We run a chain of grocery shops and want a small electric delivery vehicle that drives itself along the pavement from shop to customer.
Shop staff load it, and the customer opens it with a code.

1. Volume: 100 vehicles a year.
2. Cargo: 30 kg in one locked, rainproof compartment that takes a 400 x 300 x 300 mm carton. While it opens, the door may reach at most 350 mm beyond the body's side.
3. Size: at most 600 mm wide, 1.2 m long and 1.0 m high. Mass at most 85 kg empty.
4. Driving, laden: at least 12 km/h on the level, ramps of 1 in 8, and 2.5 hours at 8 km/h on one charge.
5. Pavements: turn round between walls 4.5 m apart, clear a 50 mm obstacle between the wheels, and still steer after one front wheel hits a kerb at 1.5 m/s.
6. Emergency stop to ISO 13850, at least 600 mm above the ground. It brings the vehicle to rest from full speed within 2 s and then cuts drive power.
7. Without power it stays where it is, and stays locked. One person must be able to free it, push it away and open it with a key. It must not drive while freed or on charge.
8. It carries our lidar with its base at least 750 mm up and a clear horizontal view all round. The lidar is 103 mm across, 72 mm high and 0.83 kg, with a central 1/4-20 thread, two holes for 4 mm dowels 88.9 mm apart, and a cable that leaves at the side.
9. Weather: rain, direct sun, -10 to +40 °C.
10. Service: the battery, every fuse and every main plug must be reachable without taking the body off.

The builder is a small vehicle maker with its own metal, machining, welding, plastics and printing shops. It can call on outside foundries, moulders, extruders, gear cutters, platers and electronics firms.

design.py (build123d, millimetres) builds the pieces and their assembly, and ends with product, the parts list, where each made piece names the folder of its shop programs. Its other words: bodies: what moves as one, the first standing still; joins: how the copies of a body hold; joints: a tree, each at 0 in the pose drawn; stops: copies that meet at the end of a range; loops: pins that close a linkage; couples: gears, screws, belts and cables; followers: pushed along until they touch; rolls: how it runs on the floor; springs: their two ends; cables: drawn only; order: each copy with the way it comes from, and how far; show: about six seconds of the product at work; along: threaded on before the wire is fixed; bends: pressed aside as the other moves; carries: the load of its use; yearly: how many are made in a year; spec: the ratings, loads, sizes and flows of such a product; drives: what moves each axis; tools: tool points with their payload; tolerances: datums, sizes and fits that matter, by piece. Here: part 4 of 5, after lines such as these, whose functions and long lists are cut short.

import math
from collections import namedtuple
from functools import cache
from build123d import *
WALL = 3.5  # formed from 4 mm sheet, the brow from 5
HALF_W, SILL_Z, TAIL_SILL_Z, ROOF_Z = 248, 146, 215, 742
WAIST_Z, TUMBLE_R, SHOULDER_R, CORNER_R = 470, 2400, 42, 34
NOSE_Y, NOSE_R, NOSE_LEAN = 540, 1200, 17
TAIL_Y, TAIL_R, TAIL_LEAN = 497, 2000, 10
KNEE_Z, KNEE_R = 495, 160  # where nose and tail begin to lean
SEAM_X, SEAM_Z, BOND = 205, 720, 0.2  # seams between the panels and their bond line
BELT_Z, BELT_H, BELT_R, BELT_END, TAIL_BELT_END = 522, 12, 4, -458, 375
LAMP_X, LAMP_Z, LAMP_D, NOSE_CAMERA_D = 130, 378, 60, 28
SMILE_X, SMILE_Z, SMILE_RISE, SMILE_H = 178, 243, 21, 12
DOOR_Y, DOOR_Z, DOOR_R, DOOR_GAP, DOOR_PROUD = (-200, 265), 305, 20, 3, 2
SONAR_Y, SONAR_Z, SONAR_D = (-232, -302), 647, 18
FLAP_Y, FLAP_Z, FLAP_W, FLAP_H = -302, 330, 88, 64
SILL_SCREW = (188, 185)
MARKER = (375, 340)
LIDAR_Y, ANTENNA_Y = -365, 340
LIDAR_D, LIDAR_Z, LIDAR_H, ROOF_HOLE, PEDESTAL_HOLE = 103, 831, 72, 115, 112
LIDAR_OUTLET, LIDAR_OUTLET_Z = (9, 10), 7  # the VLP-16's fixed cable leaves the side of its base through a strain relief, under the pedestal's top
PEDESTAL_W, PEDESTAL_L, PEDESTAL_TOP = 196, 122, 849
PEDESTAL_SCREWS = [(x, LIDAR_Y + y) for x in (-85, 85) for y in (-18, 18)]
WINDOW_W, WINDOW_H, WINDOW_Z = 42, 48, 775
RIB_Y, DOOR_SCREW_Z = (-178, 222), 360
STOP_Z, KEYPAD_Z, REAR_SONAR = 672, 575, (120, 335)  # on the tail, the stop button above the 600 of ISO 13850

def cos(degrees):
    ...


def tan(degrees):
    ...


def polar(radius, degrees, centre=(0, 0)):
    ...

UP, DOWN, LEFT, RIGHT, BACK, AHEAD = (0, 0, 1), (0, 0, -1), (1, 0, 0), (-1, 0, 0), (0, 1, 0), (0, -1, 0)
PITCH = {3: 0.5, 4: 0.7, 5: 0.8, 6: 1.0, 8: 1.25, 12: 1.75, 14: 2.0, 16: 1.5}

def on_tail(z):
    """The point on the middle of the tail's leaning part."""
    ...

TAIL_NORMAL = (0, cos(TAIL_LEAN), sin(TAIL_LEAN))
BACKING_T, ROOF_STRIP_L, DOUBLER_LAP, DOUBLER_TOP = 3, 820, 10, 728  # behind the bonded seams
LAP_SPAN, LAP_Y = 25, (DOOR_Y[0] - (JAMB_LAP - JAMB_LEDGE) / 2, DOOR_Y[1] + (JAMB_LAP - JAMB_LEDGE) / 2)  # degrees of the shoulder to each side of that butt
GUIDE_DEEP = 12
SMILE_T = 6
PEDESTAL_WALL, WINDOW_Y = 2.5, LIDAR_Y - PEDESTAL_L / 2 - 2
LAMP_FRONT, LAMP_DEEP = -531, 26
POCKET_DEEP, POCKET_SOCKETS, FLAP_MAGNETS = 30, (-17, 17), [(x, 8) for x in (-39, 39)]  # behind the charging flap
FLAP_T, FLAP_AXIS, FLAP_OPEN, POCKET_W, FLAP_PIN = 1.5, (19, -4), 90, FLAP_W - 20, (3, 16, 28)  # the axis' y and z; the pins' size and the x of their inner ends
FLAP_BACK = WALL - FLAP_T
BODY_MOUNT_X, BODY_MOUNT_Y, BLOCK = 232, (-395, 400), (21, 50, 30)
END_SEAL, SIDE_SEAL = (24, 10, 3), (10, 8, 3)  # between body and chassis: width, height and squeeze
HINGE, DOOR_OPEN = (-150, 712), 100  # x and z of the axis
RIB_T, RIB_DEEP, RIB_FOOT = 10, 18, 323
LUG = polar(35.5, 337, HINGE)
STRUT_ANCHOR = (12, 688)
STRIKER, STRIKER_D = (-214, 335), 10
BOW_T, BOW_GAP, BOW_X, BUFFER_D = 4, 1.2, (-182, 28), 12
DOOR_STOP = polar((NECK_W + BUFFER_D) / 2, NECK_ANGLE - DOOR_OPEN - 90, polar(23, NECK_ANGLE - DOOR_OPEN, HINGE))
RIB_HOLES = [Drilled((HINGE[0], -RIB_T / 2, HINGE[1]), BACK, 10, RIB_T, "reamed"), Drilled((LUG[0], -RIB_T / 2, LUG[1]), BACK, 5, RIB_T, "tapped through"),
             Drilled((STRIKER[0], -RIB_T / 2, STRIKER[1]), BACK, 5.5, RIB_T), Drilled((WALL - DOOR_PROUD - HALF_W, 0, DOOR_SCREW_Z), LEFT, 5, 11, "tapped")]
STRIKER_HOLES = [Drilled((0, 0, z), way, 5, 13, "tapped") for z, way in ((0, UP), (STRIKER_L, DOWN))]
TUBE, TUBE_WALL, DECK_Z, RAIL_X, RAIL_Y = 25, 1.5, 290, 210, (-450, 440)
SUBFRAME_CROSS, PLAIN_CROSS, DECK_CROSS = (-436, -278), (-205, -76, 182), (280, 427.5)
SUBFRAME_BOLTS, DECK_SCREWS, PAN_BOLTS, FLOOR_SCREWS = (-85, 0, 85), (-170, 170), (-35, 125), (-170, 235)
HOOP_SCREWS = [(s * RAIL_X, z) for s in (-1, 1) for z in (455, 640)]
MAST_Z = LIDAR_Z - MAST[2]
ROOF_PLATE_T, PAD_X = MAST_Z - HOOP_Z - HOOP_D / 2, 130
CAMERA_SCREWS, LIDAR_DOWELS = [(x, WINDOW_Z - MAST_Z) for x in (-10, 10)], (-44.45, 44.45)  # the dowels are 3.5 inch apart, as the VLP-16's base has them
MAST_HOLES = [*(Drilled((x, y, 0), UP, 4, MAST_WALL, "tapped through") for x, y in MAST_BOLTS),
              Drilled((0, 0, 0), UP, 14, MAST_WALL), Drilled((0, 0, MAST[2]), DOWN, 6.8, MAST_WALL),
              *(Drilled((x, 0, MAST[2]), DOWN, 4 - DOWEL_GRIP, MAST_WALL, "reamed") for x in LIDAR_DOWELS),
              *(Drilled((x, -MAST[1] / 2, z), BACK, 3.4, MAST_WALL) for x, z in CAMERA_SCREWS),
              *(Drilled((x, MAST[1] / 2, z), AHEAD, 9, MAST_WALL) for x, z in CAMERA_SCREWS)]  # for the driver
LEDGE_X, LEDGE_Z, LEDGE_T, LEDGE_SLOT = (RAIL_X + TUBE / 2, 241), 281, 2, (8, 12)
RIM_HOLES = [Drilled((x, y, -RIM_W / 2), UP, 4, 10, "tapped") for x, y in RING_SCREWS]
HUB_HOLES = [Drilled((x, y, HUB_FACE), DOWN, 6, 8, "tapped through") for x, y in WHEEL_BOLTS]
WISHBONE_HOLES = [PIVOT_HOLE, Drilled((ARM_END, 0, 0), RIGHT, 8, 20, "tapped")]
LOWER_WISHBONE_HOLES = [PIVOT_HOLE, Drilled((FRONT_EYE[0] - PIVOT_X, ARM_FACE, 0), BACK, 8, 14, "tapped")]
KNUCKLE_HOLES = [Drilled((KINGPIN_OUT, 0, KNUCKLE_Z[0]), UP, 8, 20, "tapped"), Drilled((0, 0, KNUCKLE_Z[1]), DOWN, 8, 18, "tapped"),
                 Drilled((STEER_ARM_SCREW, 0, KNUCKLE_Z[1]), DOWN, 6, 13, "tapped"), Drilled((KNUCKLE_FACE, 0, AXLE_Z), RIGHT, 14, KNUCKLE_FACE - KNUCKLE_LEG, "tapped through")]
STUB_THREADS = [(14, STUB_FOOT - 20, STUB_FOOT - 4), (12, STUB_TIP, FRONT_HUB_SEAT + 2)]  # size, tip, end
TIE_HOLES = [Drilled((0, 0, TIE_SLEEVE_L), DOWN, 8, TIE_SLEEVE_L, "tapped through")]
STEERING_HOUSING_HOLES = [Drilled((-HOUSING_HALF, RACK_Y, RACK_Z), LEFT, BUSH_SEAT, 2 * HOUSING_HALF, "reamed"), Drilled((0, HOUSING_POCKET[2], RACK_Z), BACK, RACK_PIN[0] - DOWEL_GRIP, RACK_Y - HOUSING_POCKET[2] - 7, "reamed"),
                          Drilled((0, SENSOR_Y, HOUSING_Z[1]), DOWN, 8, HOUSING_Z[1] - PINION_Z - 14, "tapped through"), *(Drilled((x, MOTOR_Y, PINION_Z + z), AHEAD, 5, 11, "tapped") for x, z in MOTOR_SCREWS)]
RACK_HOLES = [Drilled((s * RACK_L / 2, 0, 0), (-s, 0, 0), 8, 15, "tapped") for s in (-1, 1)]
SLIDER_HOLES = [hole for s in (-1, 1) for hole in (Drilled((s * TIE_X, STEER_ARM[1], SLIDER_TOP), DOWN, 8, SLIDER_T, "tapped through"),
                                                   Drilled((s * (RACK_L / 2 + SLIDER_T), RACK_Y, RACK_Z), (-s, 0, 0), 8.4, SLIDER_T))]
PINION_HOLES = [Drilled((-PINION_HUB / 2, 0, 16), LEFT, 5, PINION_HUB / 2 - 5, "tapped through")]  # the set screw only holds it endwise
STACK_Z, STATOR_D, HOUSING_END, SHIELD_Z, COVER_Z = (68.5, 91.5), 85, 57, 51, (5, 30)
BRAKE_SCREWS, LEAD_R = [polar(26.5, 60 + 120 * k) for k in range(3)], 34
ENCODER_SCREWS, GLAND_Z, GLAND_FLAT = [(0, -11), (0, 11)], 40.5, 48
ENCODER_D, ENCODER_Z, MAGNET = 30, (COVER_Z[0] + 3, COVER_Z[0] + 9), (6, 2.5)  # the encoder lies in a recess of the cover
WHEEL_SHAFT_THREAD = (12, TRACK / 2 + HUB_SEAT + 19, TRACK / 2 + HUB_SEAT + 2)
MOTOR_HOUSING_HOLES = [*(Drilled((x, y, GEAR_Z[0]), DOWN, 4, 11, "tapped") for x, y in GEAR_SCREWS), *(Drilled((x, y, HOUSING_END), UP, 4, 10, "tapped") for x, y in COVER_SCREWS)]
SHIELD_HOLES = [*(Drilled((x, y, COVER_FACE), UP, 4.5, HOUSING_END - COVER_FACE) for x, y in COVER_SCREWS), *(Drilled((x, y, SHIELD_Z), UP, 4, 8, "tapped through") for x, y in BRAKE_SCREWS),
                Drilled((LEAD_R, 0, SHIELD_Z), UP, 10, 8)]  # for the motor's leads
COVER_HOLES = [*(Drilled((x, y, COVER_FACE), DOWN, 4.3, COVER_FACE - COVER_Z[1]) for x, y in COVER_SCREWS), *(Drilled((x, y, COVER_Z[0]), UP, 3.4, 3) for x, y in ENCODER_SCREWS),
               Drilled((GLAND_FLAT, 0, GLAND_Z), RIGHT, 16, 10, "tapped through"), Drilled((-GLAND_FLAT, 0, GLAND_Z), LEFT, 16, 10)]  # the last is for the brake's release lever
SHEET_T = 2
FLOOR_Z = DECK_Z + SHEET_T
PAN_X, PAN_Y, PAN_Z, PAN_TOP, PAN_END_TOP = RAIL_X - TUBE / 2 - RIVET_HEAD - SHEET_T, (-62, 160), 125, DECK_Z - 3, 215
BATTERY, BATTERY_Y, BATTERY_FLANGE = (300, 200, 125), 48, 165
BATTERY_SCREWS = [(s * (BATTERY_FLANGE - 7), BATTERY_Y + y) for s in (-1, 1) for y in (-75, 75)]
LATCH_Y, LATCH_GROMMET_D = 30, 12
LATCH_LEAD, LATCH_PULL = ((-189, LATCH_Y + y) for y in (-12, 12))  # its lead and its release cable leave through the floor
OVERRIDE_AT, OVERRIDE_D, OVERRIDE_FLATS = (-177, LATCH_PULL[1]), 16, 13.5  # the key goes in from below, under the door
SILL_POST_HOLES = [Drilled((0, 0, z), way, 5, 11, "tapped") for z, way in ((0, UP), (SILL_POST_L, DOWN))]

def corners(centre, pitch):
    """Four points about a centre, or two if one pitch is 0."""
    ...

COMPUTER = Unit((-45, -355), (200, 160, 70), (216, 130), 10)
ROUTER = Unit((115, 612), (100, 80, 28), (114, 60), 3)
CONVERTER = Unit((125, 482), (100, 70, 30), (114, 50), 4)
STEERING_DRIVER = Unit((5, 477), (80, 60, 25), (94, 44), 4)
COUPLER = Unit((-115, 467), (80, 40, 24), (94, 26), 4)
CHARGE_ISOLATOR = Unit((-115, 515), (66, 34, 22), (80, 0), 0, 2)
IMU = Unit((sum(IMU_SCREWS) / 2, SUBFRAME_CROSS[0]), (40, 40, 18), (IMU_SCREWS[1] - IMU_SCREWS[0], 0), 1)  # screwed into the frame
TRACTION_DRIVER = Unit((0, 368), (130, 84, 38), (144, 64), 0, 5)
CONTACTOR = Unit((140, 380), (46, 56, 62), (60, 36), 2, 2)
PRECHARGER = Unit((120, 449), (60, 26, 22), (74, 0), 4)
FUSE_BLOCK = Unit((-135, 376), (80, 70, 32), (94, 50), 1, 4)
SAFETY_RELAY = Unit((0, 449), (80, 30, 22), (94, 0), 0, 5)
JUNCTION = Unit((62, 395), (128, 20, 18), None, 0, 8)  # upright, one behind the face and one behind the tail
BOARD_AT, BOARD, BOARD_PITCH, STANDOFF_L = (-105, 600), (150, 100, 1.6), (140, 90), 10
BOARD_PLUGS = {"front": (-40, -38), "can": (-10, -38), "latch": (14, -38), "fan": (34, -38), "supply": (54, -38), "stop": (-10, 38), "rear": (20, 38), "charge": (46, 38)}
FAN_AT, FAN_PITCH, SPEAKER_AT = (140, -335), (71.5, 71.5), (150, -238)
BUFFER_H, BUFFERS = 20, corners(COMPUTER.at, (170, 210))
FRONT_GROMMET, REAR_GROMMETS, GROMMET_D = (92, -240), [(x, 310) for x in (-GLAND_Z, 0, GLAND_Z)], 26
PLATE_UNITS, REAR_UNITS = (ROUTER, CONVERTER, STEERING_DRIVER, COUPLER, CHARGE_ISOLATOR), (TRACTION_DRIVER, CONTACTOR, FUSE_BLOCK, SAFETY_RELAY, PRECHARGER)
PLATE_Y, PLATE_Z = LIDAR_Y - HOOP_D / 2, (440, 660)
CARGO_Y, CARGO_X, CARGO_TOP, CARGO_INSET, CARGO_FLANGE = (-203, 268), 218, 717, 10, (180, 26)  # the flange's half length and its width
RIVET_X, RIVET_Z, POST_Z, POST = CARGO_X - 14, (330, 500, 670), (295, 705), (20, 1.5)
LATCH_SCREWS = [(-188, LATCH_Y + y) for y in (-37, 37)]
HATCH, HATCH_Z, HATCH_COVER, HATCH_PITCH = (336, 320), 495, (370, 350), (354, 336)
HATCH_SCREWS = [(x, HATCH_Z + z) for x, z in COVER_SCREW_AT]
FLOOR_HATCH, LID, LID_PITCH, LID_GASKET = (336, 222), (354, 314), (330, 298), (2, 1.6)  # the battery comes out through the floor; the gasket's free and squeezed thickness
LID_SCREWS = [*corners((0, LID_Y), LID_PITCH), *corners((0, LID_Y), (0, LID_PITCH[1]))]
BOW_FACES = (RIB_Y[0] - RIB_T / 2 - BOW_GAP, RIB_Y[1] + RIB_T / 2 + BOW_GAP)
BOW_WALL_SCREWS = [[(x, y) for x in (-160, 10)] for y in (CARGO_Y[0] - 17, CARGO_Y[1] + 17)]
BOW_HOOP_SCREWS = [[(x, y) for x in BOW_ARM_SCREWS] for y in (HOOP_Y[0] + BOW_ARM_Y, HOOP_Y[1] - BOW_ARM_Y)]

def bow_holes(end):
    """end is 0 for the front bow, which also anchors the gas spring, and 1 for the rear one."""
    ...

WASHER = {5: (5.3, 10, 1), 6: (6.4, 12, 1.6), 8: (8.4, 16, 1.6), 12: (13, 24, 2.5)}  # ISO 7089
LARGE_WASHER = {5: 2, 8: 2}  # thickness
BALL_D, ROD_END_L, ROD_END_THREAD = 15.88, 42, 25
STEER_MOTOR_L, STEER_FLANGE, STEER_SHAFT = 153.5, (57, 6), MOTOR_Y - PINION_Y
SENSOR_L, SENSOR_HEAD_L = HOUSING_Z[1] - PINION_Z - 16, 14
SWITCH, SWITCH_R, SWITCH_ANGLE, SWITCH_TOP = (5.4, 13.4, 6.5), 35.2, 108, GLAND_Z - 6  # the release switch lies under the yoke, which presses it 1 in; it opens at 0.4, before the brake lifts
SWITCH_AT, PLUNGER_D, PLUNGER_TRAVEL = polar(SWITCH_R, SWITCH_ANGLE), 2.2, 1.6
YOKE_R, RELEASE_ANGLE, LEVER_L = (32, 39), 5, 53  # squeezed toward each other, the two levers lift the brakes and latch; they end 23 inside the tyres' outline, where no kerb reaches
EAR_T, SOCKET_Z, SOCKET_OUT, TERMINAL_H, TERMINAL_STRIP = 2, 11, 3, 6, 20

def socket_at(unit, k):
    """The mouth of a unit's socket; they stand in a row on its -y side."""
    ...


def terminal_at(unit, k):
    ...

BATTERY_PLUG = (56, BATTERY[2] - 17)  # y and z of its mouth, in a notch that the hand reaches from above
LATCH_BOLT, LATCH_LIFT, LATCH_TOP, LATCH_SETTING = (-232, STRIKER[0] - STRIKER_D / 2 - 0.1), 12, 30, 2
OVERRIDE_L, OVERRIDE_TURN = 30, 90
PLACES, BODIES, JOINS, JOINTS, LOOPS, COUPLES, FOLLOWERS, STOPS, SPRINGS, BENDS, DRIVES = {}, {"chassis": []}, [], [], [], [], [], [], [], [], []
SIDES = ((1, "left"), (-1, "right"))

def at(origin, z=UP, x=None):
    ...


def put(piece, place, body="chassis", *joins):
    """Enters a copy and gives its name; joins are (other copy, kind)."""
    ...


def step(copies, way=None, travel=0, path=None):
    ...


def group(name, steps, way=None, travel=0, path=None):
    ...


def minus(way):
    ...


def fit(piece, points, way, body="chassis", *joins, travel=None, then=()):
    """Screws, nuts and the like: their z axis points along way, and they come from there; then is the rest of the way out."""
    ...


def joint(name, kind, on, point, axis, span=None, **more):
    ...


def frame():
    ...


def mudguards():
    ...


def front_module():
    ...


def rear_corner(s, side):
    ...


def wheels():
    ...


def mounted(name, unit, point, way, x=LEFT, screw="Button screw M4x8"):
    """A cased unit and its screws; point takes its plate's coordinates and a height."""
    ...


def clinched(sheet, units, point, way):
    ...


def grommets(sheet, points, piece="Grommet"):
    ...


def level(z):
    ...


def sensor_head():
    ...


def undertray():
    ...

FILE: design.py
def bays():
    deck, tray = put("Front deck", at((0, 0, DECK_Z))), put("Computer plate", at((0, 0, FLOOR_Z + BUFFER_H)))
    bay = [step(deck), fit("Clinch nut M4", [(*p, DECK_Z) for p in corners(FAN_AT, FAN_PITCH)], DOWN, "chassis", (deck, "press")), grommets(deck, [FRONT_GROMMET]),
           step(put("Fan", at((*FAN_AT, FLOOR_Z))), UP, 20), fit("Cap screw M4x30", [(*p, FLOOR_Z + 25) for p in corners(FAN_AT, FAN_PITCH)], UP),
           fit("Speaker", [(*SPEAKER_AT, FLOOR_Z)], UP, "chassis", (deck, "glue")),
           fit("Rubber mount", [(*p, FLOOR_Z) for p in BUFFERS], UP), fit("Button screw M6x8", [(*p, DECK_Z) for p in BUFFERS], DOWN),
           *group("computer plate", [step(tray), clinched(tray, [COMPUTER], level(FLOOR_Z + BUFFER_H), DOWN)], UP, 20), fit("Button screw M6x8", [(*p, FLOOR_Z + BUFFER_H + 3) for p in BUFFERS], UP),
           *mounted("Computer", COMPUTER, level(FLOOR_Z + BUFFER_H + 3), UP, RIGHT)]
    steps = [*group("front bay", bay, path=[(0, 0, 20), (0, -260, 0)]), fit("Tapping screw 4.2x13", [(x, y, FLOOR_Z) for x in DECK_SCREWS for y in SUBFRAME_CROSS], UP),
             *mounted("Inertial unit", IMU, level(FLOOR_Z), UP, RIGHT, "Tapping screw 4.2x13")]

    deck = put("Rear deck", at((0, 0, DECK_Z)))
    bay = [step(deck), clinched(deck, REAR_UNITS, level(DECK_Z), DOWN), grommets(deck, REAR_GROMMETS)]
    for name, unit in zip(("Traction driver", "Contactor", "Fuse block", "Safety relay", "Precharge unit"), REAR_UNITS):
        bay += mounted(name, unit, level(FLOOR_Z), UP)
    return [*steps, *group("rear bay", bay, path=[(0, 0, 20), (0, 200, 0)]), fit("Tapping screw 4.2x13", [(x, y, FLOOR_Z) for x in DECK_SCREWS for y in DECK_CROSS], UP)]

def cargo_box():
    tub, pressed = put("Cargo tub", at((0, 0, 0))), ("chassis", ("Cargo tub-1", "press"))
    latch = [put("Latch", at((0, LATCH_Y, FLOOR_Z))), put("Latch bolt", at((0, LATCH_Y, FLOOR_Z)), "latch")]
    box = [step(tub), fit("Clinch nut M4", [(*p, DECK_Z) for p in LATCH_SCREWS + LID_SCREWS], DOWN, *pressed), step(put("Cargo wall", at((0, 0, 0))), LEFT, 40)]
    for y, way in zip(CARGO_Y, (AHEAD, BACK)):
        outside = y + way[1] * SHEET_T
        box += [fit("Clinch nut M4", [(x, outside, z) for x, z in HATCH_SCREWS], way, *pressed), fit("Wall rivet", [(RIVET_X, outside, z) for z in RIVET_Z], way),
                step(put("Wall post", at((-RIVET_X - POST[0] / 2, outside, sum(POST_Z) / 2), (0, 0, way[1]))), way, 20), fit("Wall rivet", [(-RIVET_X, outside + way[1] * POST[1], z) for z in RIVET_Z], way)]
    box += [grommets(tub, [LATCH_LEAD, LATCH_PULL], "Latch grommet"), step(latch, UP, 20), fit("Button screw M4x8", [(*p, FLOOR_Z + EAR_T) for p in LATCH_SCREWS], UP),
            step(put("Lid gasket", at((0, 0, FLOOR_Z)), "chassis", (tub, "glue")), UP, 20)]
    joint("latch", "slide", "chassis", (sum(LATCH_BOLT) / 2, LATCH_Y, STRIKER[1]), DOWN, (0, LATCH_LIFT))
    DRIVES.append({"joint": "latch", "by": latch, "rated": 30, "peak": 45, "speed": 25})
    steps = [*group("cargo box", box, UP, 460), fit("Tapping screw 4.2x13", [(s * RAIL_X, y, FLOOR_Z) for s, _ in SIDES for y in FLOOR_SCREWS], UP)]
    for bow, in_wall, in_hoop in zip(("Hinge bow", "Rear hinge bow"), BOW_WALL_SCREWS, BOW_HOOP_SCREWS):
        steps += [fit("Bow spacer", [(*p, CARGO_TOP) for p in in_wall], UP), step(put(bow, at((0, 0, 0))), UP, 70),
                  fit("Button screw M5x20", [(*p, CARGO_TOP - SHEET_T) for p in in_wall], DOWN), fit("Button screw M5x10", [(*p, MAST_Z - ROOF_PLATE_T) for p in in_hoop], DOWN)]
    return steps


def equipment_plate():
    plate, behind = put("Equipment plate", at((0, PLATE_Y, 0))), PLATE_Y - SHEET_T
    steps = [step(plate), clinched(plate, PLATE_UNITS, lambda p: (p[0], behind, p[1]), AHEAD), fit("Board standoff", [(x, behind, z) for x, z in corners(BOARD_AT, BOARD_PITCH)], BACK, "chassis", (plate, "press")),
             step(put("Body controller", at((BOARD_AT[0], behind + STANDOFF_L, BOARD_AT[1]), BACK, RIGHT)), BACK, 20),
             fit("Button screw M3x8", [(x, behind + STANDOFF_L + BOARD[2], z) for x, z in corners(BOARD_AT, BOARD_PITCH)], BACK)]
    for name, unit in zip(("Router", "Converter", "Steering driver", "Power coupler", "Charge isolator"), PLATE_UNITS):
        steps += mounted(name, unit, lambda p, high=0: (p[0], PLATE_Y + high, p[1]), BACK, RIGHT)
    return [*group("equipment plate", steps, AHEAD, 60), fit("Tapping screw 4.2x13", [(x, behind, z) for x, z in HOOP_SCREWS], AHEAD)]


def through_the_door():
    """When the body is down and plugged in: the battery, its lid and the service covers."""
    out, lid = (-480, 0, 0), FLOOR_Z + LID_GASKET[1]
    steps = [step(put("Battery", at((0, BATTERY_Y, PAN_Z + SHEET_T))), path=[(0, 0, 220), out]), fit("Button screw M5x10", [(*p, PAN_Z + SHEET_T + 3) for p in BATTERY_SCREWS], UP, travel=260, then=[out]),
             step(put("Battery lid", at((0, 0, lid))), path=[(0, 0, 55), out]), fit("Button screw M4x8", [(*p, lid + SHEET_T) for p in LID_SCREWS], UP, travel=90, then=[out])]
    for y, way in zip(CARGO_Y, (BACK, AHEAD)):
        steps += [step(put("Service cover", at((0, y, HATCH_Z), way)), path=[(0, 70 * way[1], 0), out]), fit("Button screw M4x6", [(x, y + way[1] * SHEET_T, z) for x, z in HATCH_SCREWS], way)]
    return steps


def on_crown(way, radius, x, z):
    """The place at x on a cylinder about the nose's (way -1) or the tail's (way 1) axis; its z axis points inward."""
    reach, crown = (NOSE_Y, NOSE_R) if way < 0 else (TAIL_Y, TAIL_R)
    y = math.sqrt(radius**2 - x**2)
    return at((x, way * (reach - crown + y), z), (-x / radius, -way * y / radius, 0), (y / radius, -way * x / radius, 0))


def side_x(z, inset=0):
    return HALF_W - TUMBLE_R + math.sqrt((TUMBLE_R - inset) ** 2 - (z - WAIST_Z) ** 2)


def door():
    origin, (hx, hz), inward = at((0, 0, 0)), HINGE, (BACK, AHEAD)
    ribs = [put("Door rib", at((0, y, 0)), "door") for y in RIB_Y]
    ladder = [step(put("Striker bar", at((STRIKER[0], RIB_Y[0] + RIB_T / 2, STRIKER[1]), BACK), "door"))]
    for rib, y, way in zip(ribs, RIB_Y, (AHEAD, BACK)):
        outside = y + way[1] * RIB_T / 2
        ladder += [step(rib, way, 20), fit("Button screw M5x20", [(STRIKER[0], outside, STRIKER[1])], way, "door"), fit("Hinge bush", [(hx, outside, hz)], way, "door", (rib, "press"))]
    steps = group("door frame", ladder, RIGHT, 160)
    steps[-1]["aside"] = {"Latch bolt-1": [0, 0, -LATCH_LIFT]}
    for y, way in zip(BOW_FACES, inward):
        head, below, outward = y + way[1] * 12, (0, 0, -130), [(0, 60 * way[1], 0), (-400, 0, 0)]
        steps += [fit("Shoulder screw 8x12", [(hx, head, hz)], way, travel=30), fit("Thin nut M6", [(hx, y - way[1] * BOW_T, hz)], minus(way), travel=9, then=[below, *outward]),
                  fit("Door buffer", [(DOOR_STOP[0], y, DOOR_STOP[1])], way), fit("Shoulder screw 8x12", [(DOOR_STOP[0], head, DOOR_STOP[1])], way, travel=30, then=[below, outward[1]])]
    face, y = BOW_FACES[0], RIB_Y[0] + RIB_T / 2 + 4.9
    anchor, lug = (STRUT_ANCHOR[0], y, STRUT_ANCHOR[1]), (LUG[0], y, LUG[1])
    along = tuple((Vector(lug) - Vector(anchor)).normalized())
    steps += [fit("Strut spacer", [(anchor[0], face, anchor[2])], BACK), step([put("Strut tube", at(anchor, BACK, along), "strut"), put("Strut rod", at(anchor, BACK, along), "strut rod")], BACK, 20),
              fit("Shoulder screw 6x20", [(anchor[0], face + 20, anchor[2])], BACK), fit("Shoulder screw 6x8", [(lug[0], RIB_Y[0] + RIB_T / 2 + 8, lug[2])], BACK, "door"),
              fit("Thin nut M5", [(anchor[0], face - BOW_T, anchor[2])], AHEAD, travel=9, then=[(0, 0, -100), (0, 60, 0), (-400, 0, 0)])]
    joint("door", "hinge", "chassis", (hx, 0, hz), BACK, (0, DOOR_OPEN), after={"latch": LATCH_LIFT}, holds_by=["Strut rod-1", "Strut tube-1"])
    joint("strut", "hinge", "chassis", anchor, BACK)
    joint("strut rod", "slide", "strut", lug, along, (-4, 55))
    LOOPS.append({"between": ["strut rod", "door"], "at": list(lug), "axis": list(BACK)})
    STOPS.append({"joint": "door", "at": DOOR_OPEN, "between": [ribs[0], "Door buffer-1"]})
    skin_ = put("Door skin", origin, "door", *((rib, "glue") for rib in ribs))
    return [*steps, *group("door skin", [step(skin_), step(put("Door gasket", origin, "door", (skin_, "glue")), LEFT, 50)], RIGHT, 60),
            fit("Black screw M5x12", [(-HALF_W - DOOR_PROUD, y, DOOR_SCREW_Z) for y in RIB_Y], RIGHT, "door")]


def charge_pocket(panel):
    place = at((WALL - HALF_W, FLAP_Y, FLAP_Z), RIGHT)
    point = lambda x, y, z: tuple((place * Pos(x, y, z)).position)
    pocket, flap = put("Charge pocket", place, "chassis", (panel, "glue")), put("Charge flap", place * Pos(0, 0, FLAP_BACK), "flap")
    magnets = fit("Flap magnet", [point(*p, FLAP_BACK - 3) for p in FLAP_MAGNETS], RIGHT, "chassis", (pocket, "glue"))
    steps = [step(pocket), magnets, *(fit(name, [point(x, 0, 3 - POCKET_DEEP)], RIGHT, travel=60) for name, x in zip(("Charge socket", "Main switch"), POCKET_SOCKETS)),
             fit("Panel nut", [point(x, 0, -POCKET_DEEP) for x in POCKET_SOCKETS], LEFT, travel=25),
             *group("flap", [step(flap), step(put("Flap knuckle", place, "flap", (flap, "glue")), LEFT, 20)], RIGHT, 20),
             *(fit("Dowel 3x16", [point(way[1] * FLAP_PIN[2], *FLAP_AXIS)], way, "chassis", (pocket, "glue")) for way in (AHEAD, BACK))]
    joint("flap", "hinge", "chassis", point(0, *FLAP_AXIS), AHEAD, (0, FLAP_OPEN), holds_by=[flap, magnets["put"][0]])
    STOPS.extend({"joint": "flap", "at": angle, "between": [flap, pocket]} for angle in (0, FLAP_OPEN))
    return group("charge pocket", steps, LEFT, 50)


def junction(way, crown, panel):
    place = on_crown(way, crown - WALL - 0.05, *JUNCTION.at) * Rot(0, 0, -90 * way)
    return step(put("Junction block", place, "chassis", (panel, "glue")), (0, -way, 0), 30)


def shell():
    origin = at((0, 0, 0))
    roof = put("Roof panel", origin)
    strips = {s: put("Roof strip", at((0, 0, 0), UP, (s, 0, 0)), "chassis", (roof, "glue")) for s, _ in SIDES}
    pedestal = put("Pedestal", origin, "chassis", (roof, "glue"))  # bedded in sealant, which keeps the rain from the roof's hole
    top = [step(pedestal), fit("Threaded insert", [(*p, ROOF_Z) for p in PEDESTAL_SCREWS], DOWN, "chassis", (pedestal, "press")),
           fit("Camera window", [(0, WINDOW_Y + 3, WINDOW_Z)], AHEAD, "chassis", (pedestal, "glue")), fit("Lidar seal", [(0, LIDAR_Y, PEDESTAL_TOP - PEDESTAL_WALL)], UP, "chassis", (pedestal, "glue"))]
    under = ROOF_Z - WALL
    steps = [step(roof), step(strips.values(), DOWN, 30), fit("Antenna", [(0, ANTENNA_Y, ROOF_Z)], UP), fit("Thin nut M12x1", [(0, ANTENNA_Y, under)], DOWN)]

    sides = {}
    for s, side in SIDES:
        out, inward = (s, 0, 0), (-s, 0, 0)
        panel = sides[s] = put(f"{side.title()} side", origin, "chassis", (roof, "glue"), (strips[s], "glue"))
        glued = ("chassis", (panel, "glue"))
        unit = [step(panel), step(put("Gill baffle" if s > 0 else "Right gill baffle", origin, *glued), inward, 60),
                fit("Ultrasonic sensor", [(s * (side_x(SONAR_Z) + 0.8), y, SONAR_Z) for y in SONAR_Y], out, *glued, travel=30), fit("Side marker", [(s * HALF_W, *MARKER)], out, *glued)]
        if s < 0:
            jamb = put("Door jamb", origin, *glued, (strips[s], "glue"))
            unit += [step(jamb, inward, 50), *charge_pocket(panel)]
        steps += group(f"{side} side", unit, out, 90)
    steps.append(step([put("Jamb lap", at((0, y, 0), UP, RIGHT), "chassis", (jamb, "glue"), (strips[-1], "glue")) for y in LAP_Y], path=[(20, 0, -30), (0, 0, -600)]))
    between = [(panel, "glue") for panel in sides.values()]
    doublers = {way: put(piece, origin, "chassis", (roof, "glue"), *between) for way, piece in ((-1, "Brow doubler"), (1, "Tail doubler"))}
    steps += [step(inner, path=[(0, -15 * way, -15), (0, 0, -600)]) for way, inner in doublers.items()]

    face = put("Face panel", origin, "chassis", *between)
    glued = ("chassis", (face, "glue"))
    smile = put("Smile guide", origin, *glued)
    unit = [step(face), step(smile, BACK, 30), step(put("LED module", on_crown(-1, NOSE_R - SMILE_T - 0.1, 0, SMILE_Z), "chassis", (smile, "glue")), BACK, 30),
            fit("Barrel camera", [(0, -NOSE_Y - BOND / 2, LAMP_Z)], AHEAD, *glued, travel=40), junction(-1, NOSE_R, face)]
    for s, _ in SIDES:
        lamp = at((s * LAMP_X, LAMP_FRONT, LAMP_Z), AHEAD)
        unit += [step(put("Lamp socket", at((0, 0, LAMP_Z), (0, 0, s), (s, 0, 0)), *glued), BACK, 30), step([put(f"Lamp {part}", lamp) for part in ("body", "emitters", "lens")], AHEAD, 55),
                 fit("Thin nut M12x1", [(s * LAMP_X, LAMP_FRONT + LAMP_DEEP + 3, LAMP_Z)], BACK)]
    steps += group("face", unit, AHEAD, 80)
    brow = put("Brow panel", origin, "chassis", (doublers[-1], "glue"), *between)
    steps.append(step(brow, AHEAD, 90))

    tail = put("Tail panel", origin, "chassis", (doublers[1], "glue"), *between)
    glued = ("chassis", (tail, "glue"))
    sonar_y = TAIL_Y - TAIL_R + math.sqrt(TAIL_R**2 - REAR_SONAR[0] ** 2) + 0.6
    unit = [step(tail), fit("Barrel camera", [(0, TAIL_Y, LAMP_Z)], BACK, *glued, travel=40), fit("Ultrasonic sensor", [(s * REAR_SONAR[0], sonar_y, REAR_SONAR[1]) for s, _ in SIDES], BACK, *glued, travel=30),
            fit("Keypad", [on_tail(KEYPAD_Z)], TAIL_NORMAL, *glued), junction(1, TAIL_R, tail)]
    steps += [*group("tail", unit, BACK, 90), fit("Stop button", [on_tail(STOP_Z)], TAIL_NORMAL),
              step(put("Stop contacts", at(on_tail(STOP_Z), TAIL_NORMAL) * Pos(0, 0, -WALL - BACKING_T - 0.04)), path=[[-50 * v for v in TAIL_NORMAL], (0, 0, -600)])]

    belt_r = NOSE_R - (BELT_Z - KNEE_Z) * tan(NOSE_LEAN) - GUIDE_DEEP / cos(NOSE_LEAN) - 0.1
    for s, side in SIDES:
        flat = at((0, 0, BELT_Z), (0, 0, s), (s, 0, 0))
        guide = put("Belt guide", flat, "chassis", (face, "glue"), (brow, "glue"), (sides[s], "glue"), *([("Belt guide-1", "glue")] if s < 0 else []))
        steps += group(f"{side} belt light", [step(guide), step(put("LED module", on_crown(-1, belt_r, s * 110, BELT_Z), "chassis", (guide, "glue")), BACK, 20)], AHEAD, 90)
        guide = put("Tail guide", flat, "chassis", (sides[s], "glue"), (tail, "glue"))
        module = put("LED module", at((s * side_x(BELT_Z, GUIDE_DEEP), 410, BELT_Z), (-s, 0, 0)), "chassis", (guide, "glue"))
        steps += group(f"{side} tail light", [step(guide), step(module, (-s, 0, 0), 20)], (s, 0, 0), 60)
    for way, panel, crown, z, seal in ((-1, face, NOSE_R, 335, "Nose seal"), (1, tail, TAIL_R, 345, "Tail seal")):
        steps += [step([put("Corner strip", on_crown(way, crown - WALL - 0.07, s * SEAM_X, z), "chassis", (panel, "glue"), (sides[s], "glue")) for s, _ in SIDES], path=[(0, -way * 8, 0), (0, 0, -350)]),
                  step(put(seal, at((0, 0, FLOOR_Z - END_SEAL[2])), "chassis", (panel, "glue")), path=[(0, -way * 40, 0), (0, 0, -170)])]
    for s, _ in SIDES:
        for y in BODY_MOUNT_Y:
            block = put("Body block", at((s * BODY_MOUNT_X, y, LEDGE_Z), UP, (s, 0, 0)), "chassis", (sides[s], "glue"))
            steps += group(block.lower(), [step(block), fit("Threaded insert", [(s * BODY_MOUNT_X, y, LEDGE_Z)], DOWN, "chassis", (block, "press"))], (-s, 0, 0), 50)
    steps += [*group("pedestal", top, UP, 40), fit("Button screw M5x12", [(*p, under) for p in PEDESTAL_SCREWS], DOWN),
              step(put("Roof arch", origin, "chassis", (pedestal, "glue"), (roof, "glue"), *between), UP, 130)]
    seals = [put("Side seal", at((s * (HALF_W - WALL + SIDE_SEAL[2]), sum(BODY_MOUNT_Y) / 2, LEDGE_Z), UP, (s, 0, 0)), "chassis", (f"Body ledge-{k}", "glue")) for k, (s, _) in enumerate(SIDES, 1)]
    mounts = lambda end, below: [(s * BODY_MOUNT_X, BODY_MOUNT_Y[end], LEDGE_Z - below) for s, _ in SIDES]
    return [*(step(seal, (s, 0, 0), 20) for seal, (s, _) in zip(seals, SIDES)), *group("body", steps, UP, 780),
            fit("Large washer M5", mounts(0, LEDGE_T), DOWN), fit("Cap screw M5x12", mounts(0, LEDGE_T + LARGE_WASHER[5]), DOWN),
            fit("Washer M6", mounts(1, 4 - WASHER[6][2]), DOWN), fit("Shoulder screw 6x4", mounts(1, 4), DOWN),
            *(fit("Black screw M5x12", [(s * HALF_W, *SILL_SCREW)], (s, 0, 0)) for s, _ in SIDES)]


ORDER = [*frame(), *front_module(), *rear_corner(*SIDES[0]), *rear_corner(*SIDES[1]), *sensor_head(), *undertray(), *bays(), *cargo_box(), *equipment_plate(),
         *shell(), *mudguards(), *through_the_door(), *door(), *wheels()]


def depth_of(body):
    return next((1 + depth_of(j["on"]) for j in JOINTS if j["moves"] == body), 0)


# ---- The parts list
def threads_of(holes):
    return [{"male": False, "d": h.d, "pitch": PITCH[h.d], "from": list(h.at), "to": list(Vector(h.at) + Vector(h.along) * h.depth)} for h in holes if h.kind.startswith("tapped")]


def thread(male, d, pitch, z0, z1, at=(0, 0)):
    return {"male": male, "d": d, "pitch": pitch, "from": [*at, z0], "to": [*at, z1]}


def bought(name, finish, material, grams, threads=()):
    return {"bought": name, "finish": finish, "material": material, "grams": grams, **({"threads": list(threads)} if threads else {})}


WHITE, BLACK, FROSTED = "#f2f3f6 plastic", "black paint", "#c9cbdc plastic"
ALLOY, SHEET_ALLOY, STEEL, C45 = "aluminium 6061-T6", "aluminium 5052-H32", "mild steel S235", "steel C45"
TEMPERED = "alloy steel 42CrMo4"  # bar that is sold quenched and tempered, about 30 HRC
MADE = [  # material, finish, pieces
    ("ASA", WHITE, ["Left side", "Right side", "Face panel", "Brow panel", "Tail panel", "Roof panel", "Door skin", "Door jamb", "Roof strip", "Corner strip", "Brow doubler", "Tail doubler", "Roof arch"]),
    ("PA12", "#f2f3f6 paint", ["Pedestal"]),
    ("PA12", "white plastic", ["Lamp socket", "Gill baffle", "Right gill baffle", "Charge pocket", "Flap knuckle", "Body block", "Jamb lap"]),
    ("acrylic", FROSTED, ["Belt guide", "Tail guide", "Smile guide"]),
    ("acrylic", "black plastic", ["Camera window"]),
    ("steel DC01", "#e6e7ea paint", ["Charge flap"]),
    (STEEL, BLACK, ["Left rail", "Right rail", "Subframe cross tube", "Cross tube", "Hoop", "Roof plate", "Body ledge", "Hanger plate", "Arm tube", "Arm plate", "Arm gusset"]),
    (STEEL, "zinc steel", ["Subframe", "Subframe wall", "Subframe web", "Rack slider", "Hinge bow", "Rear hinge bow", "Hub spacer", "Bearing spacer", "Tie rod"]),
    (TEMPERED, "zinc steel", ["Steering arm"]),
    (C45, "zinc steel", ["Stub axle", "Wheel shaft", "Pivot sleeve", "End shield", "Ball spacer", "Joint spacer", "Damper stud", "Long damper stud", "Front damper spacer", "Rear damper spacer"]),
    (C45, "steel", ["Motor shaft"]),
    (TEMPERED, "steel", ["Pinion"]),
    (TEMPERED, "chrome", ["Rack"]),
    ("brass C360", "brass", ["Magnet holder"]),
    ("phosphor bronze", "bronze", ["Rack bush"]),
    ("stainless steel 304", "stainless steel", ["Striker bar", "Seal sleeve"]),
    ("spring steel", "#b8281e paint", ["Coil spring"]),
    (ALLOY, "aluminium", ["Rim", "Hub cap", "Door rib", "Strut spacer", "Lidar mast", "Rotor hub", "Sill post", "Wall post"]),
    (ALLOY, "black anodised aluminium", ["Front hub", "Rear hub", "Wishbone", "Left lower wishbone", "Right lower wishbone", "Knuckle", "Steering housing", "Bearing housing", "Motor housing", "Brake cover"]),
    (SHEET_ALLOY, "aluminium", ["Front deck", "Rear deck", "Computer plate", "Equipment plate", "Cargo tub", "Cargo wall", "Service cover", "Battery lid"]),
    (SHEET_ALLOY, BLACK, ["Battery pan", "Mudguard", "Splash plate", "Rim ring"]),
    ("rubber EPDM", "black rubber", ["Roof pad", "Lid gasket"]),
    ("FR4", "green plastic", ["Body controller"]),
]
PIECES = {name: {"folder": name.lower().replace(" ", "_"), "material": material, "finish": finish} for material, finish, names in MADE for name in names}
for name, holes in {"Door rib": RIB_HOLES, "Hinge bow": bow_holes(0), "Rear hinge bow": bow_holes(1), "Striker bar": STRIKER_HOLES, "Lidar mast": MAST_HOLES, "Rim": RIM_HOLES, "Front hub": HUB_HOLES, "Rear hub": HUB_HOLES,
                    "Wishbone": WISHBONE_HOLES, "Left lower wishbone": LOWER_WISHBONE_HOLES, "Right lower wishbone": LOWER_WISHBONE_HOLES, "Knuckle": KNUCKLE_HOLES, "Tie rod": TIE_HOLES,
                    "Steering housing": STEERING_HOUSING_HOLES, "Rack": RACK_HOLES, "Rack slider": SLIDER_HOLES, "Pinion": PINION_HOLES,
                    "Motor housing": MOTOR_HOUSING_HOLES, "End shield": SHIELD_HOLES, "Brake cover": COVER_HOLES, "Sill post": SILL_POST_HOLES}.items():
    PIECES[name]["threads"] = threads_of(holes)
for name, cuts in {"Stub axle": STUB_THREADS, "Wheel shaft": [WHEEL_SHAFT_THREAD]}.items():
    PIECES[name]["threads"] = [thread(True, d, PITCH[d], tip, end) for d, tip, end in cuts]

STANDARDS = {"Cap screw": "ISO4762", "Button screw": "ISO7380", "Black screw": "ISO7380", "Tapping screw": "TAPPING", "Lock nut": "ISO7040", "Thin nut": "ISO4035", "Washer": "ISO7089", "Clinch nut": "CLINCH", "Dowel": "ISO2338"}
for name in PLACES:
    kind, _, size = name.rpartition(" ")
    if kind in STANDARDS:
        PIECES[name] = {"bought": f"{STANDARDS[kind]} {size}", **({"finish": "blackened steel"} if kind == "Black screw" else {})}
    elif name.startswith("Bearing 6"):
        PIECES[name] = {"bought": f"BEARING {name.split()[1]}"}
    elif kind == "Large washer":
        m = int(size[1:])
        PIECES[name] = bought(f"large washer {'DIN 7349' if m == 5 else 'ISO 7093'} M{m}, {3 * m} x {LARGE_WASHER[m]}", "zinc steel", "steel", round(0.048 * m**2 * LARGE_WASHER[m], 1))
    elif kind == "Key":
        width, length = map(int, size.split("x"))
        PIECES[name] = bought(f"parallel key DIN 6885 A {width} x {width} x {length}", "steel", C45, round(0.0075 * width**2 * length, 1))
    elif kind == "Shoulder screw":
        d, length = map(int, size.split("x"))
        m, long = {6: (5, 9.5), 8: (6, 11)}[d]
        PIECES[name] = bought(f"shoulder screw ISO 7379 {d} x {length}, M{m}", "blackened steel", "alloy steel", round(0.0062 * (d**2 * length + m**2 * long + 12 * d**2), 1), [thread(True, m, PITCH[m], -length, -length - long)])

ROD_END = "maintenance-free heavy-duty rod end in tempered 42CrMo4, stud M8 x 42, ball 8 x 12"
DAMPER = "oil damper for a coil-over spring, 124 between eyes, stroke 19, with bump rubber"
JOINT = "spherical plain bearing GE 8 FW, 8 x 19 x 11, stainless, PTFE-lined, 21 kN static"
STEERING_MOTOR = "steering gear motor, planetary, sealed to IP65, 57 mm square flange, keyed 12 mm shaft, 24 V 50 W, 60 rpm, 5 N m"
MOTOR = "frameless torque motor 85 x 23, bore 51, 2.4 N m, wound for 24 V and 1750 rpm"
GEAR_SET = "planetary reducer set 5:1, 100 x 32, 35 N m"
BRAKE = "spring-applied servo brake 5 N m, high-torque type, 24 V 40 W to open and 10 W to hold, bore 10, 62 x 32, with latching hand release and its sealed monitoring microswitch (NC, 24 V)"
LIDAR = "lidar VLP-16, 16 channels, 100 m, 12 V 8 W"
LAMP = "LED spot lamp 60 mm, 12 V 6 W"
LATCH = "motor-driven slam latch 12 V 6 W, 30 N pull, locked without power, with door switch and a release for a Bowden cable"
OVERRIDE = "keyed cable release lock, 16 mm barrel, quarter turn, with dust shutter and Bowden cable"
STRUT = "flap gas spring 150 N, damped over its whole stroke to 25 mm/s, rod 6, tube 15, 6.1 eyes, 125 to 185 long"
END_SEAL_STRIP = "self-adhesive soft EPDM foam strip 24 x 10, 640 long"
STOP = "emergency stop mushroom head 40 mm for a 22 mm hole, panel to 7, twist release"
PIECES |= {
    "Threaded insert": {"bought": "INSERT M5x10"}, "Board standoff": {"bought": f"STANDOFF M3x{STANDOFF_L}"}, "Wall rivet": {"bought": "RIVET 4x3.5"}, "Set screw": {"bought": "ISO4026 M5x6"},
    "Lidar dowel": {"bought": "ISO2338 4x8"}, "Flap magnet": {"bought": "MAGNET 6x3"}, "Cable gland": {"bought": "GLAND M16", "finish": "black plastic"},
    "Encoder magnet": bought("encoder magnet 6 x 2.5, N35SH, magnetised across its diameter", "nickel", "neodymium", 0.5),
    "Hardened dowel": bought("hardened dowel pin 6 m6 x 20, steel, ISO 8734", "ground steel", "hardened steel, 60 HRC", 4.4),
    "Dowel 5x16": bought("hardened dowel pin 5 m6 x 16, steel, ISO 8734", "ground steel", "hardened steel, 60 HRC", 2.5),
    "Shim": bought("shim washer 8 x 20 x 1, from a set of 0.3 to 2 in steps of 0.1", "stainless steel", "stainless spring steel 301", 2.1),
    "Lidar screw": bought("socket cap screw 1/4-20 UNC x 7/16", "steel", "stainless steel", 5, [thread(True, 6.35, 1.27, 0, -11.1)]),
    "Rivet nut": bought("blind rivet nut M6, flat head, sheet 0.5-3, steel", "zinc steel", "steel", 4.3, [thread(False, 6, 1, -7.5, -14)]),
    "Panel nut": bought("panel nut M20 x 1", "nickel", "brass", 5, [thread(False, 20, 1, 0, 4)]),
    "Pivot bush": bought("flanged plain bush 12 x 14 x 12, flange 20, plastic", "#d9c98a plastic", "bearing plastic", 0.9),
    "Hinge bush": bought("flanged plain bush 8 x 10 x 10, flange 15, plastic", "#d9c98a plastic", "bearing plastic", 0.5),
    "Pinion bush": bought("wrapped composite bush ISO 3547, 20 x 23 x 10", "tin-plated steel", "mild steel strip with sintered bronze and PTFE lining", 7.5),
    "Lead bush": bought("nylon cable bush for a 10 hole, bore 8, 8 long", "white plastic", "PA6", 0.4),
    "Shaft seal": bought("rotary shaft seal 25 x 42 x 7, type A, nbr", "black rubber", "rubber NBR", 11),
    "Grommet": bought("sealing membrane grommet, hole 26, cables to 20, panel 2", "black rubber", "rubber EPDM", 3),
    "Latch grommet": bought("sealing membrane grommet, hole 12, cables to 6, panel 2", "black rubber", "rubber EPDM", 1),
    "Junction block": bought("sealed junction block with 8 keyed sockets, 12 V 5 A", "#70747a plastic", "PA6 V0", 80),
    "Power coupler": bought("coupler block with 4 keyed sockets, 32 V 20 A", "#70747a plastic", "PA6 V0", 70),
    "Charge isolator": bought("ideal-diode charge isolator 60 V 20 A, common minus, 0.3 W at 10 A", "black anodised aluminium", "aluminium", 60),
    "Precharge unit": bought("pre-charge unit 24 V, with its fuse in a holder on the case, 4.7 ohm 25 W, with a bus monitor that switches a 12 V contactor coil", "#70747a plastic", "PA6 V0", 70),
    "Safety relay": bought("safety relay 12 V 3 W, two channels, with feedback loop, instant contacts and contacts that open after 2 s, 6 A", "yellow plastic", "PA6 V0", 110),
    "Rubber mount": bought("rubber buffer mount 20 x 20 M6, two tapped holes", "black rubber", "steel plates bonded to rubber", 17, [thread(False, 6, 1, 0, 7), thread(False, 6, 1, BUFFER_H, BUFFER_H - 7)]),
    "Door gasket": bought("self-adhesive soft EPDM foam tape 4 x 3, semi-closed cells, 4 kPa", "black rubber", "foam", 3),
    "Nose seal": bought(END_SEAL_STRIP, "black rubber", "foam", 16), "Tail seal": bought(END_SEAL_STRIP.replace("640", "560"), "black rubber", "foam", 14),
    "Side seal": bought("self-adhesive hollow EPDM sponge profile 10 x 8, 745 long", "black rubber", "rubber EPDM", 25),
    "Bow spacer": bought("spacer sleeve 12 x 5.3 x 14", "aluminium", "aluminium", 3.4),
    "Door buffer": bought("rubber sleeve 8 x 12 x 12, 80 Shore A", "black rubber", "rubber NBR", 1),
    "Rack wiper": bought("metal-cased rod wiper 16 x 22 x 3.5/5, nbr", "black rubber", "rubber NBR", 2),
    "Lever boot": bought("lever bellows 21 and 5.6, 21 long", "black rubber", "rubber NBR", 2),
    "Release lever": bought(f"hand lever with ball knob, M6 x {LEVER_L}", "red paint", "steel with a plastic knob", 16, [thread(True, 6, 1, 0, -6)]),
    "Wave washer": bought("wave spring washer for bearing 6001, 27.6 x 23 x 0.3, 40 N", "steel", "spring steel", 0.4),
    "Joint ring": bought(JOINT, "steel", "stainless steel", 6), "Joint ball": bought(JOINT, "chrome", "stainless steel", 10),
    "Override lock": bought(OVERRIDE, "chrome", "brass", 35, [thread(True, OVERRIDE_D, 1, 0, OVERRIDE_L)]), "Override plug": bought(OVERRIDE, "nickel", "brass", 12),
    "Override nut": bought("panel nut M16 x 1", "nickel", "brass", 3, [thread(False, OVERRIDE_D, 1, 0, 3)]),
    "Lidar seal": bought("self-adhesive EPDM sponge tape 5 x 6", "black rubber", "foam", 1.3),
    "Tyre": bought("foam-filled tyre 9 x 3.50-4, 230 x 85, 100 kg", "black rubber", "rubber", 1350),
    "Rod end": bought(ROD_END, "zinc steel", "alloy steel 42CrMo4", 21.7, [{"male": True, "d": 8, "pitch": 1.25, "from": [-ROD_END_L, 0, 0], "to": [ROD_END_THREAD - ROD_END_L, 0, 0]}]),
    "Rod end ball": bought(ROD_END, "chrome", "bearing steel", 10.3),
    "Damper body": bought(DAMPER, "black anodised aluminium", "aluminium", 75, [thread(True, 24, 1, 112, 90)]),
    "Damper rod": bought(DAMPER, "chrome", "steel", 70),
    "Bump rubber": bought(DAMPER, "#d8c070 plastic", "rubber", 4),
    "Preload ring": bought("spring preload ring M24 x 1", "aluminium", "aluminium", 9, [thread(False, 24, 1, 0, 6)]),
    "Steering motor": bought(STEERING_MOTOR, "grey zinc steel", "steel and zinc", 1700),
    "Steering motor shaft": bought(STEERING_MOTOR, "steel", C45, 35),
    "Steering sensor ring": bought("magnet ring 22 x 30 x 5, two poles", "black plastic", "bonded ferrite", 7),
    "Steering sensor": bought("absolute magnetic angle sensor, off-axis, sealed M8 barrel, 14 bit, 5 V", "stainless steel", "potted stainless steel", 12, [thread(True, 8, 1.25, 0, -SENSOR_L)]),
    "Stator": bought(MOTOR, "copper", "laminated silicon steel and copper", 465),
    "Rotor": bought(MOTOR, "nickel", "steel ring with neodymium magnets", 191),
    "Ring gear": bought(GEAR_SET, "blackened steel", "steel", 900), "Planet carrier": bought(GEAR_SET, "steel", "steel", 380), "Sun gear": bought(GEAR_SET, "steel", "steel", 15),
    "Brake": bought(BRAKE, "zinc steel", STEEL, 440), "Brake disc": bought(BRAKE, "black linings", "steel hub, aluminium disc with linings", 40),
    "Brake yoke": bought(BRAKE, "zinc steel", STEEL, 50, [{"male": False, "d": 6, "pitch": 1, "from": [-YOKE_R[1], 0, GLAND_Z], "to": [-YOKE_R[0], 0, GLAND_Z]}]),
    "Release switch": bought(BRAKE, "black plastic", "PBT", 0.7), "Release plunger": bought(BRAKE, "red plastic", "PBT", 0.04),
    "Motor encoder": bought("on-axis magnetic encoder 30 mm, 4096 counts, with commutation outputs, 5 V", "green plastic", "potted board", 8, [thread(False, 3, 0.5, *ENCODER_Z, p) for p in ENCODER_SCREWS]),
    "Battery": bought("lithium battery 25.9 V 30 Ah, 60 A, 120 A for 10 s, sealed, with protection, thermistors, and a 125 A fuse in a holder beside its plug", "#274a86 paint", "cells in a steel case", 6200),
    "Computer": bought("fanless vehicle computer 12 V 45 W, CAN, Ethernet, camera inputs, audio", "#3b3e44 paint", "aluminium", 2300),
    "Router": bought("5G router with satellite receiver, 12 V 8 W", "#5d636b paint", "aluminium", 320),
    "Converter": bought("DC-DC converter 24 V to 12 V, 15 A", "aluminium", "aluminium", 330),
    "Steering driver": bought("DC servo driver 24 V 10 A, with its fuse in a holder on the case, CAN", "black anodised aluminium", "aluminium", 150),
    "Inertial unit": bought("inertial measurement unit 5 V 0.5 W", "#d06a1e paint", "aluminium", 45),
    "Traction driver": bought("dual brushless servo driver 24 V, 2 x 30 A, 60 A peak, CAN with a selectable 120 ohm terminator, quick-stop input, two drive-inhibit inputs, two brake outputs with a feed of their own, auxiliary output fused at 10 A in a holder on the case", "black anodised aluminium", "aluminium", 560),
    "Contactor": bought("DC contactor 120 A, coil 12 V 4 W, with mirror contact", "black plastic", "PA6-GF30 V0", 260),
    "Fuse block": bought("covered fuse block 32 V, 80 A, 15 A and 10 A, with return bar", "#8e2a22 plastic", "PA6-GF30 V0", 190),
    "Fan": bought("axial fan 80 x 80 x 25, 12 V, 2 W, 64 m3/h", "black plastic", "PBT-GF30", 74),
    "Speaker": bought("weatherproof speaker 50 mm, 8 ohm, 3 W", "black plastic", "steel and ferrite", 45),
    "Lidar base": bought(LIDAR, "#8d949c paint", "aluminium", 330, [thread(False, 6.35, 1.27, 0, 9)]), "Lidar window": bought(LIDAR, "#101c38 plastic", "optical polymer", 380), "Lidar cap": bought(LIDAR, "#8d949c paint", "aluminium", 120),
    "Roof camera": bought("camera module 29 x 29, 12 V 2 W", "black paint", "aluminium", 40, [thread(False, 3, 0.5, 0, 6, (x, 0)) for x, _ in CAMERA_SCREWS]),
    "Barrel camera": bought("sealed wide-angle camera 28 mm, 12 V 1 W", "black plastic", "zinc and glass", 35),
    "Ultrasonic sensor": bought("ultrasonic range sensor 18 mm, 12 V 0.3 W", "#33353a plastic", "PBT", 12),
    "Side marker": bought("LED side marker 12 V 0.5 W", "#dfe1ea plastic", "PC", 15),
    "Lamp body": bought(LAMP, "#a9acb4 paint", "aluminium", 85, [thread(True, 12, 1, -LAMP_DEEP, -LAMP_DEEP - 12)]), "Lamp emitters": bought(LAMP, "#d6d884 plastic", "LEDs", 4), "Lamp lens": bought(LAMP, "clear", "PC", 6),

    "LED module": bought("sealed LED module 12 V 1 W", "white plastic", "potted board", 4),
    "Antenna": bought("satellite and 5G antenna puck, M12 stud", WHITE, "ASA", 180, [thread(True, 12, 1, 0, -14)]),
    "Stop button": bought(STOP, "red plastic", "PA6", 32, [thread(True, 22, 1, 0, -14)]), "Stop contacts": bought("contact block 2 NC with M22 ring nut", "black plastic", "PA6", 28, [thread(False, 22, 1, 0, -12)]),
    "Keypad": bought("sealed keypad 3 x 4, 12 V", "#4a4e55 plastic", "PC", 110),
    "Charge socket": bought("charging socket 20 mm, 3 poles (plus, minus, drive inhibit), 15 A", "black plastic", "PA6", 25, [thread(True, 20, 1, 0, -18)]),
    "Main switch": bought("rotary main switch 20 mm, two poles, 24 V 10 A", "red plastic", "PA6", 25, [thread(True, 20, 1, 0, -22)]),
    "Latch": bought(LATCH, "zinc steel", "steel", 190), "Latch bolt": bought(LATCH, "steel", "stainless steel", 30),
    "Strut tube": bought(STRUT, "black paint", STEEL, 53), "Strut rod": bought(STRUT, "chrome", "steel C35", 27),
}


# ---- Wiring
RED_LEAD, BLACK_LEAD, GREY_LEAD, ORANGE_LEAD = "red rubber", "black rubber", "grey rubber", "orange rubber"
BEND, TRUNK_X = 3.4, 231  # bend radius in diameters; the cables between the bays lie behind the cargo wall
FRONT_RUN, REAR_RUN = CARGO_Y[0] - 19, CARGO_Y[1] + 18
UNITS = {"Computer": COMPUTER, "Router": ROUTER, "Converter": CONVERTER, "Steering driver": STEERING_DRIVER, "Power coupler": COUPLER, "Inertial unit": IMU,
         "Traction driver": TRACTION_DRIVER, "Contactor": CONTACTOR, "Fuse block": FUSE_BLOCK, "Safety relay": SAFETY_RELAY, "Junction block": JUNCTION,
         "Charge isolator": CHARGE_ISOLATOR, "Precharge unit": PRECHARGER}


def outlet(piece, copy, point, way, reach):
    """Where a cable leaves a piece, and its first corner."""
    place = PLACES[piece][copy - 1]
    return [tuple((place * Pos(Vector(point) + Vector(way) * d)).position) for d in (0, reach)]


def socket(unit, k, reach=50):
    return outlet(unit, 1, socket_at(UNITS[unit], k), AHEAD, reach)


def terminal(unit, k, reach, copy=1):
    return outlet(unit, copy, terminal_at(UNITS[unit], k), UP, reach)


def rise(k, z):
    """Above the plug in one of the computer's sockets."""
    return (*socket("Computer", k)[1][:2], z)


def plug(name, reach):
    return outlet("Body controller", 1, (*BOARD_PLUGS[name], BOARD[2]), UP, reach)


def cable(d, start, between, end, finish=BLACK_LEAD, body="chassis", count=99):
    """Its corners are rounded; the first count points move with body."""
    points = [Vector(p) for p in (*start, *between, *end[::-1])]
    ways = [(b - a).normalized() for a, b in zip(points, points[1:])]
    marks = [(points[0], ways[0])]
    for corner, before, after in zip(points[1:], ways, ways[1:]):
        reach = BEND * d * tan(before.get_angle(after) / 2)
        marks += [(corner - before * reach, before), (corner + after * reach, after)] if reach > 0.3 else []
    marks.append((points[-1], ways[-1]))
    return {"d": d, "finish": finish, "through": [[body if k < count else "chassis", [round(v, 1) for v in p], [round(v, 3) for v in way]] for k, (p, way) in enumerate(marks)]}


def trunk(z, front_y, rear_y):
    """From the front bay to the rear one."""
    return [(TRUNK_X, front_y, z), (TRUNK_X, rear_y, z)]


def power_cables():
    pack = lambda x: outlet("Battery", 1, (x, *BATTERY_PLUG), BACK, 75)
    y, low = REAR_GROMMETS[1][1], PAN_Z + SHEET_T + BATTERY_PLUG[1]
    pocket = lambda piece, deep, reach: outlet(piece, 1, (0, 0, -deep), DOWN, reach)
    switch, charger = pocket("Main switch", 22, 24), pocket("Charge socket", 18, 26)
    inhibit, stud = outlet("Charge socket", 1, (0, -6.5, -18), DOWN, 12), lambda k: outlet("Contactor", 1, Vector(terminal_at(CONTACTOR, k)) + (0, 7, -3), BACK, 15)
    return [cable(7, pack(-14), [(-4, y - 3, low), (-4, y - 3, 430)], terminal("Fuse block", 1, 100), RED_LEAD),
            cable(7, pack(14), [(4, y + 3, low), (4, y + 3, 412)], terminal("Fuse block", 2, 82)),
            cable(7, terminal("Fuse block", 0, 118), [], terminal("Contactor", 1, 88), RED_LEAD),
            cable(7, terminal("Contactor", 0, 28), [], terminal("Traction driver", 4, 52), RED_LEAD),
            cable(7, terminal("Traction driver", 0, 28), [], terminal("Fuse block", 3, 34)),
            *(cable(3, socket("Precharge unit", 2 + k, 13), [], stud(k), RED_LEAD) for k in range(2)),
            cable(8, socket("Power coupler", 0, 34), [(-60, -262, 402), (170, -286, 402), *trunk(334, -262, REAR_RUN)], socket("Fuse block", 0, 52), ORANGE_LEAD),
            cable(6, socket("Power coupler", 1, 48), [], socket("Converter", 3, 48), RED_LEAD),
            cable(6, switch, [(*switch[1][:2], 380), (-160, -235, 400), (-125, -262, 412)], socket("Power coupler", 2, 32), RED_LEAD),
            cable(6, charger, [(*charger[1][:2], 380)], terminal("Charge isolator", 1, 26), ORANGE_LEAD),
            cable(6, terminal("Charge isolator", 0, 26), [(-145, -321, 404)], socket("Power coupler", 3, 40), ORANGE_LEAD),
            cable(2.5, inhibit, [(*inhibit[1][:2], 600)], plug("charge", 45), GREY_LEAD),
            cable(5, socket("Steering driver", 0, 28), [(60, -310, 416), (190, -300, 416), *trunk(372, -285, 312), (90, 312, 372)], outlet("Traction driver", 1, (TRACTION_DRIVER.size[0] / 2, -10, 18), LEFT, 25), RED_LEAD),
            cable(4, socket("Converter", 0, 22), [(162, -258, 422), (110, FRONT_RUN, 376), rise(3, 376)], socket("Computer", 3), RED_LEAD),
            cable(4, socket("Converter", 2, 18), [(112, -328, 426), (115, -328, 539)], socket("Router", 1, 30), RED_LEAD),
            cable(4, socket("Converter", 1, 18), [(137, -315, 426), (120, -312, 525), (-159, -312, 525)], plug("supply", 53), RED_LEAD)]


def drive_cables():
    cables = []
    for copy, (s, side) in enumerate(SIDES, 1):
        arm, y = f"{side} trailing arm", REAR_GROMMETS[1][1]
        inside = lambda *points: [outlet("Brake cover", copy, p, UP, 0)[0] for p in points]
        core = lambda across, z: inside((GLAND_FLAT, across, GLAND_Z + z))
        gland = outlet("Cable gland", copy, (0, 0, 0), UP, 60)
        cables.append(cable(9.5, gland, [(s * 22, gland[1][1], 178), (s * GLAND_Z, y, 208), (s * GLAND_Z, y, 378)], terminal("Traction driver", 2 + s, 42), ORANGE_LEAD, arm, 3))
        cables += [cable(2.4, inside((LEAD_R, v, STACK_Z[0] - 5.5), (LEAD_R, v, GLAND_Z + 2)), [], core(v, 2), lead, arm) for v, lead in ((-2.6, RED_LEAD), (0, BLACK_LEAD), (2.6, GREY_LEAD))]
        cables.append(cable(2.4, inside((30.9, -2.6, GLAND_Z - 2)), [], core(-2.6, -2), BLACK_LEAD, arm))
        cables.append(cable(2.4, inside((ENCODER_D / 2, 0, COVER_Z[0] + 6.5), (33.5, 0, COVER_Z[0] + 6.5), (33.5, 0, GLAND_Z - 2)), [], core(0, -2), GREY_LEAD, arm))
        tail = [(*polar(SWITCH[1] / 2 + d, SWITCH_ANGLE - 90, SWITCH_AT), SWITCH_TOP - 4) for d in (0, 3.5)]
        cables.append(cable(2.4, inside(*tail), inside((13, 34, SWITCH_TOP - 4), (31.5, 17, GLAND_Z - 2), (31.5, 2.6, GLAND_Z - 2)), core(2.6, -2), ORANGE_LEAD, arm))
    x, y = FRONT_GROMMET
    under_latch = lambda p, reach: outlet("Latch", 1, (p[0], p[1] - LATCH_Y, 2.5), DOWN, reach)
    return [*cables,
            cable(5, outlet("Steering motor", 1, (26, 0, 14 - STEER_MOTOR_L), LEFT, 60), [(x + 4, y + 2, 226), (x + 4, y + 2, 430), (15, -280, 419)], socket("Steering driver", 1, 25)),
            cable(3, outlet("Steering sensor", 1, (0, 0, SENSOR_HEAD_L), UP, 60), [(x - 4, y + 3, 240), (x - 4, y + 3, 392), (-5, -245, 419)], socket("Steering driver", 2, 25), GREY_LEAD),
            cable(4, under_latch(LATCH_LEAD, 38), [(-170, -180, 256), (x, y - 5, 256), (x, y - 5, 470), (-119, -290, 510)], plug("latch", 75)),
            cable(4, outlet("Override lock", 1, (0, 0, OVERRIDE_L), UP, 40), [], under_latch(LATCH_PULL, 40))]  # the Bowden cable


def sensor_cables():
    camera = lambda copy: outlet("Barrel camera", copy, (0, 0, -32), DOWN, 25)
    round_mast = [(x, LIDAR_Y + y, z) for x, y, z in ((0, 38, 486), (0, 38, 660), (34, 38, 715), (34, 38, 752), (52.5, 28.5, 776), (79.5, 0, 806))]
    return [cable(2.5, socket("Computer", 0), [rise(0, 344), (130, FRONT_RUN, 344)], outlet("Speaker", 1, (0, 0, 17), UP, 28)),
            cable(4, socket("Computer", 1), [rise(1, 354), (72, FRONT_RUN, 354), (80, -388, 345)], socket("Inertial unit", 0, 25), GREY_LEAD),
            cable(3, socket("Computer", 2), [rise(2, 364), *trunk(364, FRONT_RUN, 425), (90, 432, 378)], camera(2)),
            cable(4, socket("Computer", 4), [rise(4, 470), (82, -290, 539)], socket("Router", 2, 30), GREY_LEAD),
            cable(5, socket("Computer", 5), [rise(5, 450), *round_mast], outlet("Lidar base", 1, (LIDAR_D / 2 + LIDAR_OUTLET[1], 0, LIDAR_OUTLET_Z), LEFT, 18), GREY_LEAD),
            cable(4, socket("Computer", 6), [rise(6, 422)], socket("Steering driver", 3, 22), GREY_LEAD),
            cable(3, socket("Computer", 7), [rise(7, 389), (-20, -398, 389)], outlet("Roof camera", 1, (0, -14.5, 8), AHEAD, 330)),
            cable(3, socket("Computer", 8), [rise(8, 389), (-110, -450, 389)], camera(1)),
            cable(4, socket("Computer", 9), [rise(9, 480), (-95, -250, 540)], plug("can", 60), GREY_LEAD),
            cable(4, socket("Router", 0, 30), [(148, FRONT_RUN, 539), *trunk(545, FRONT_RUN, ANTENNA_Y)], outlet("Antenna", 1, (0, 0, 0), DOWN, 60))]
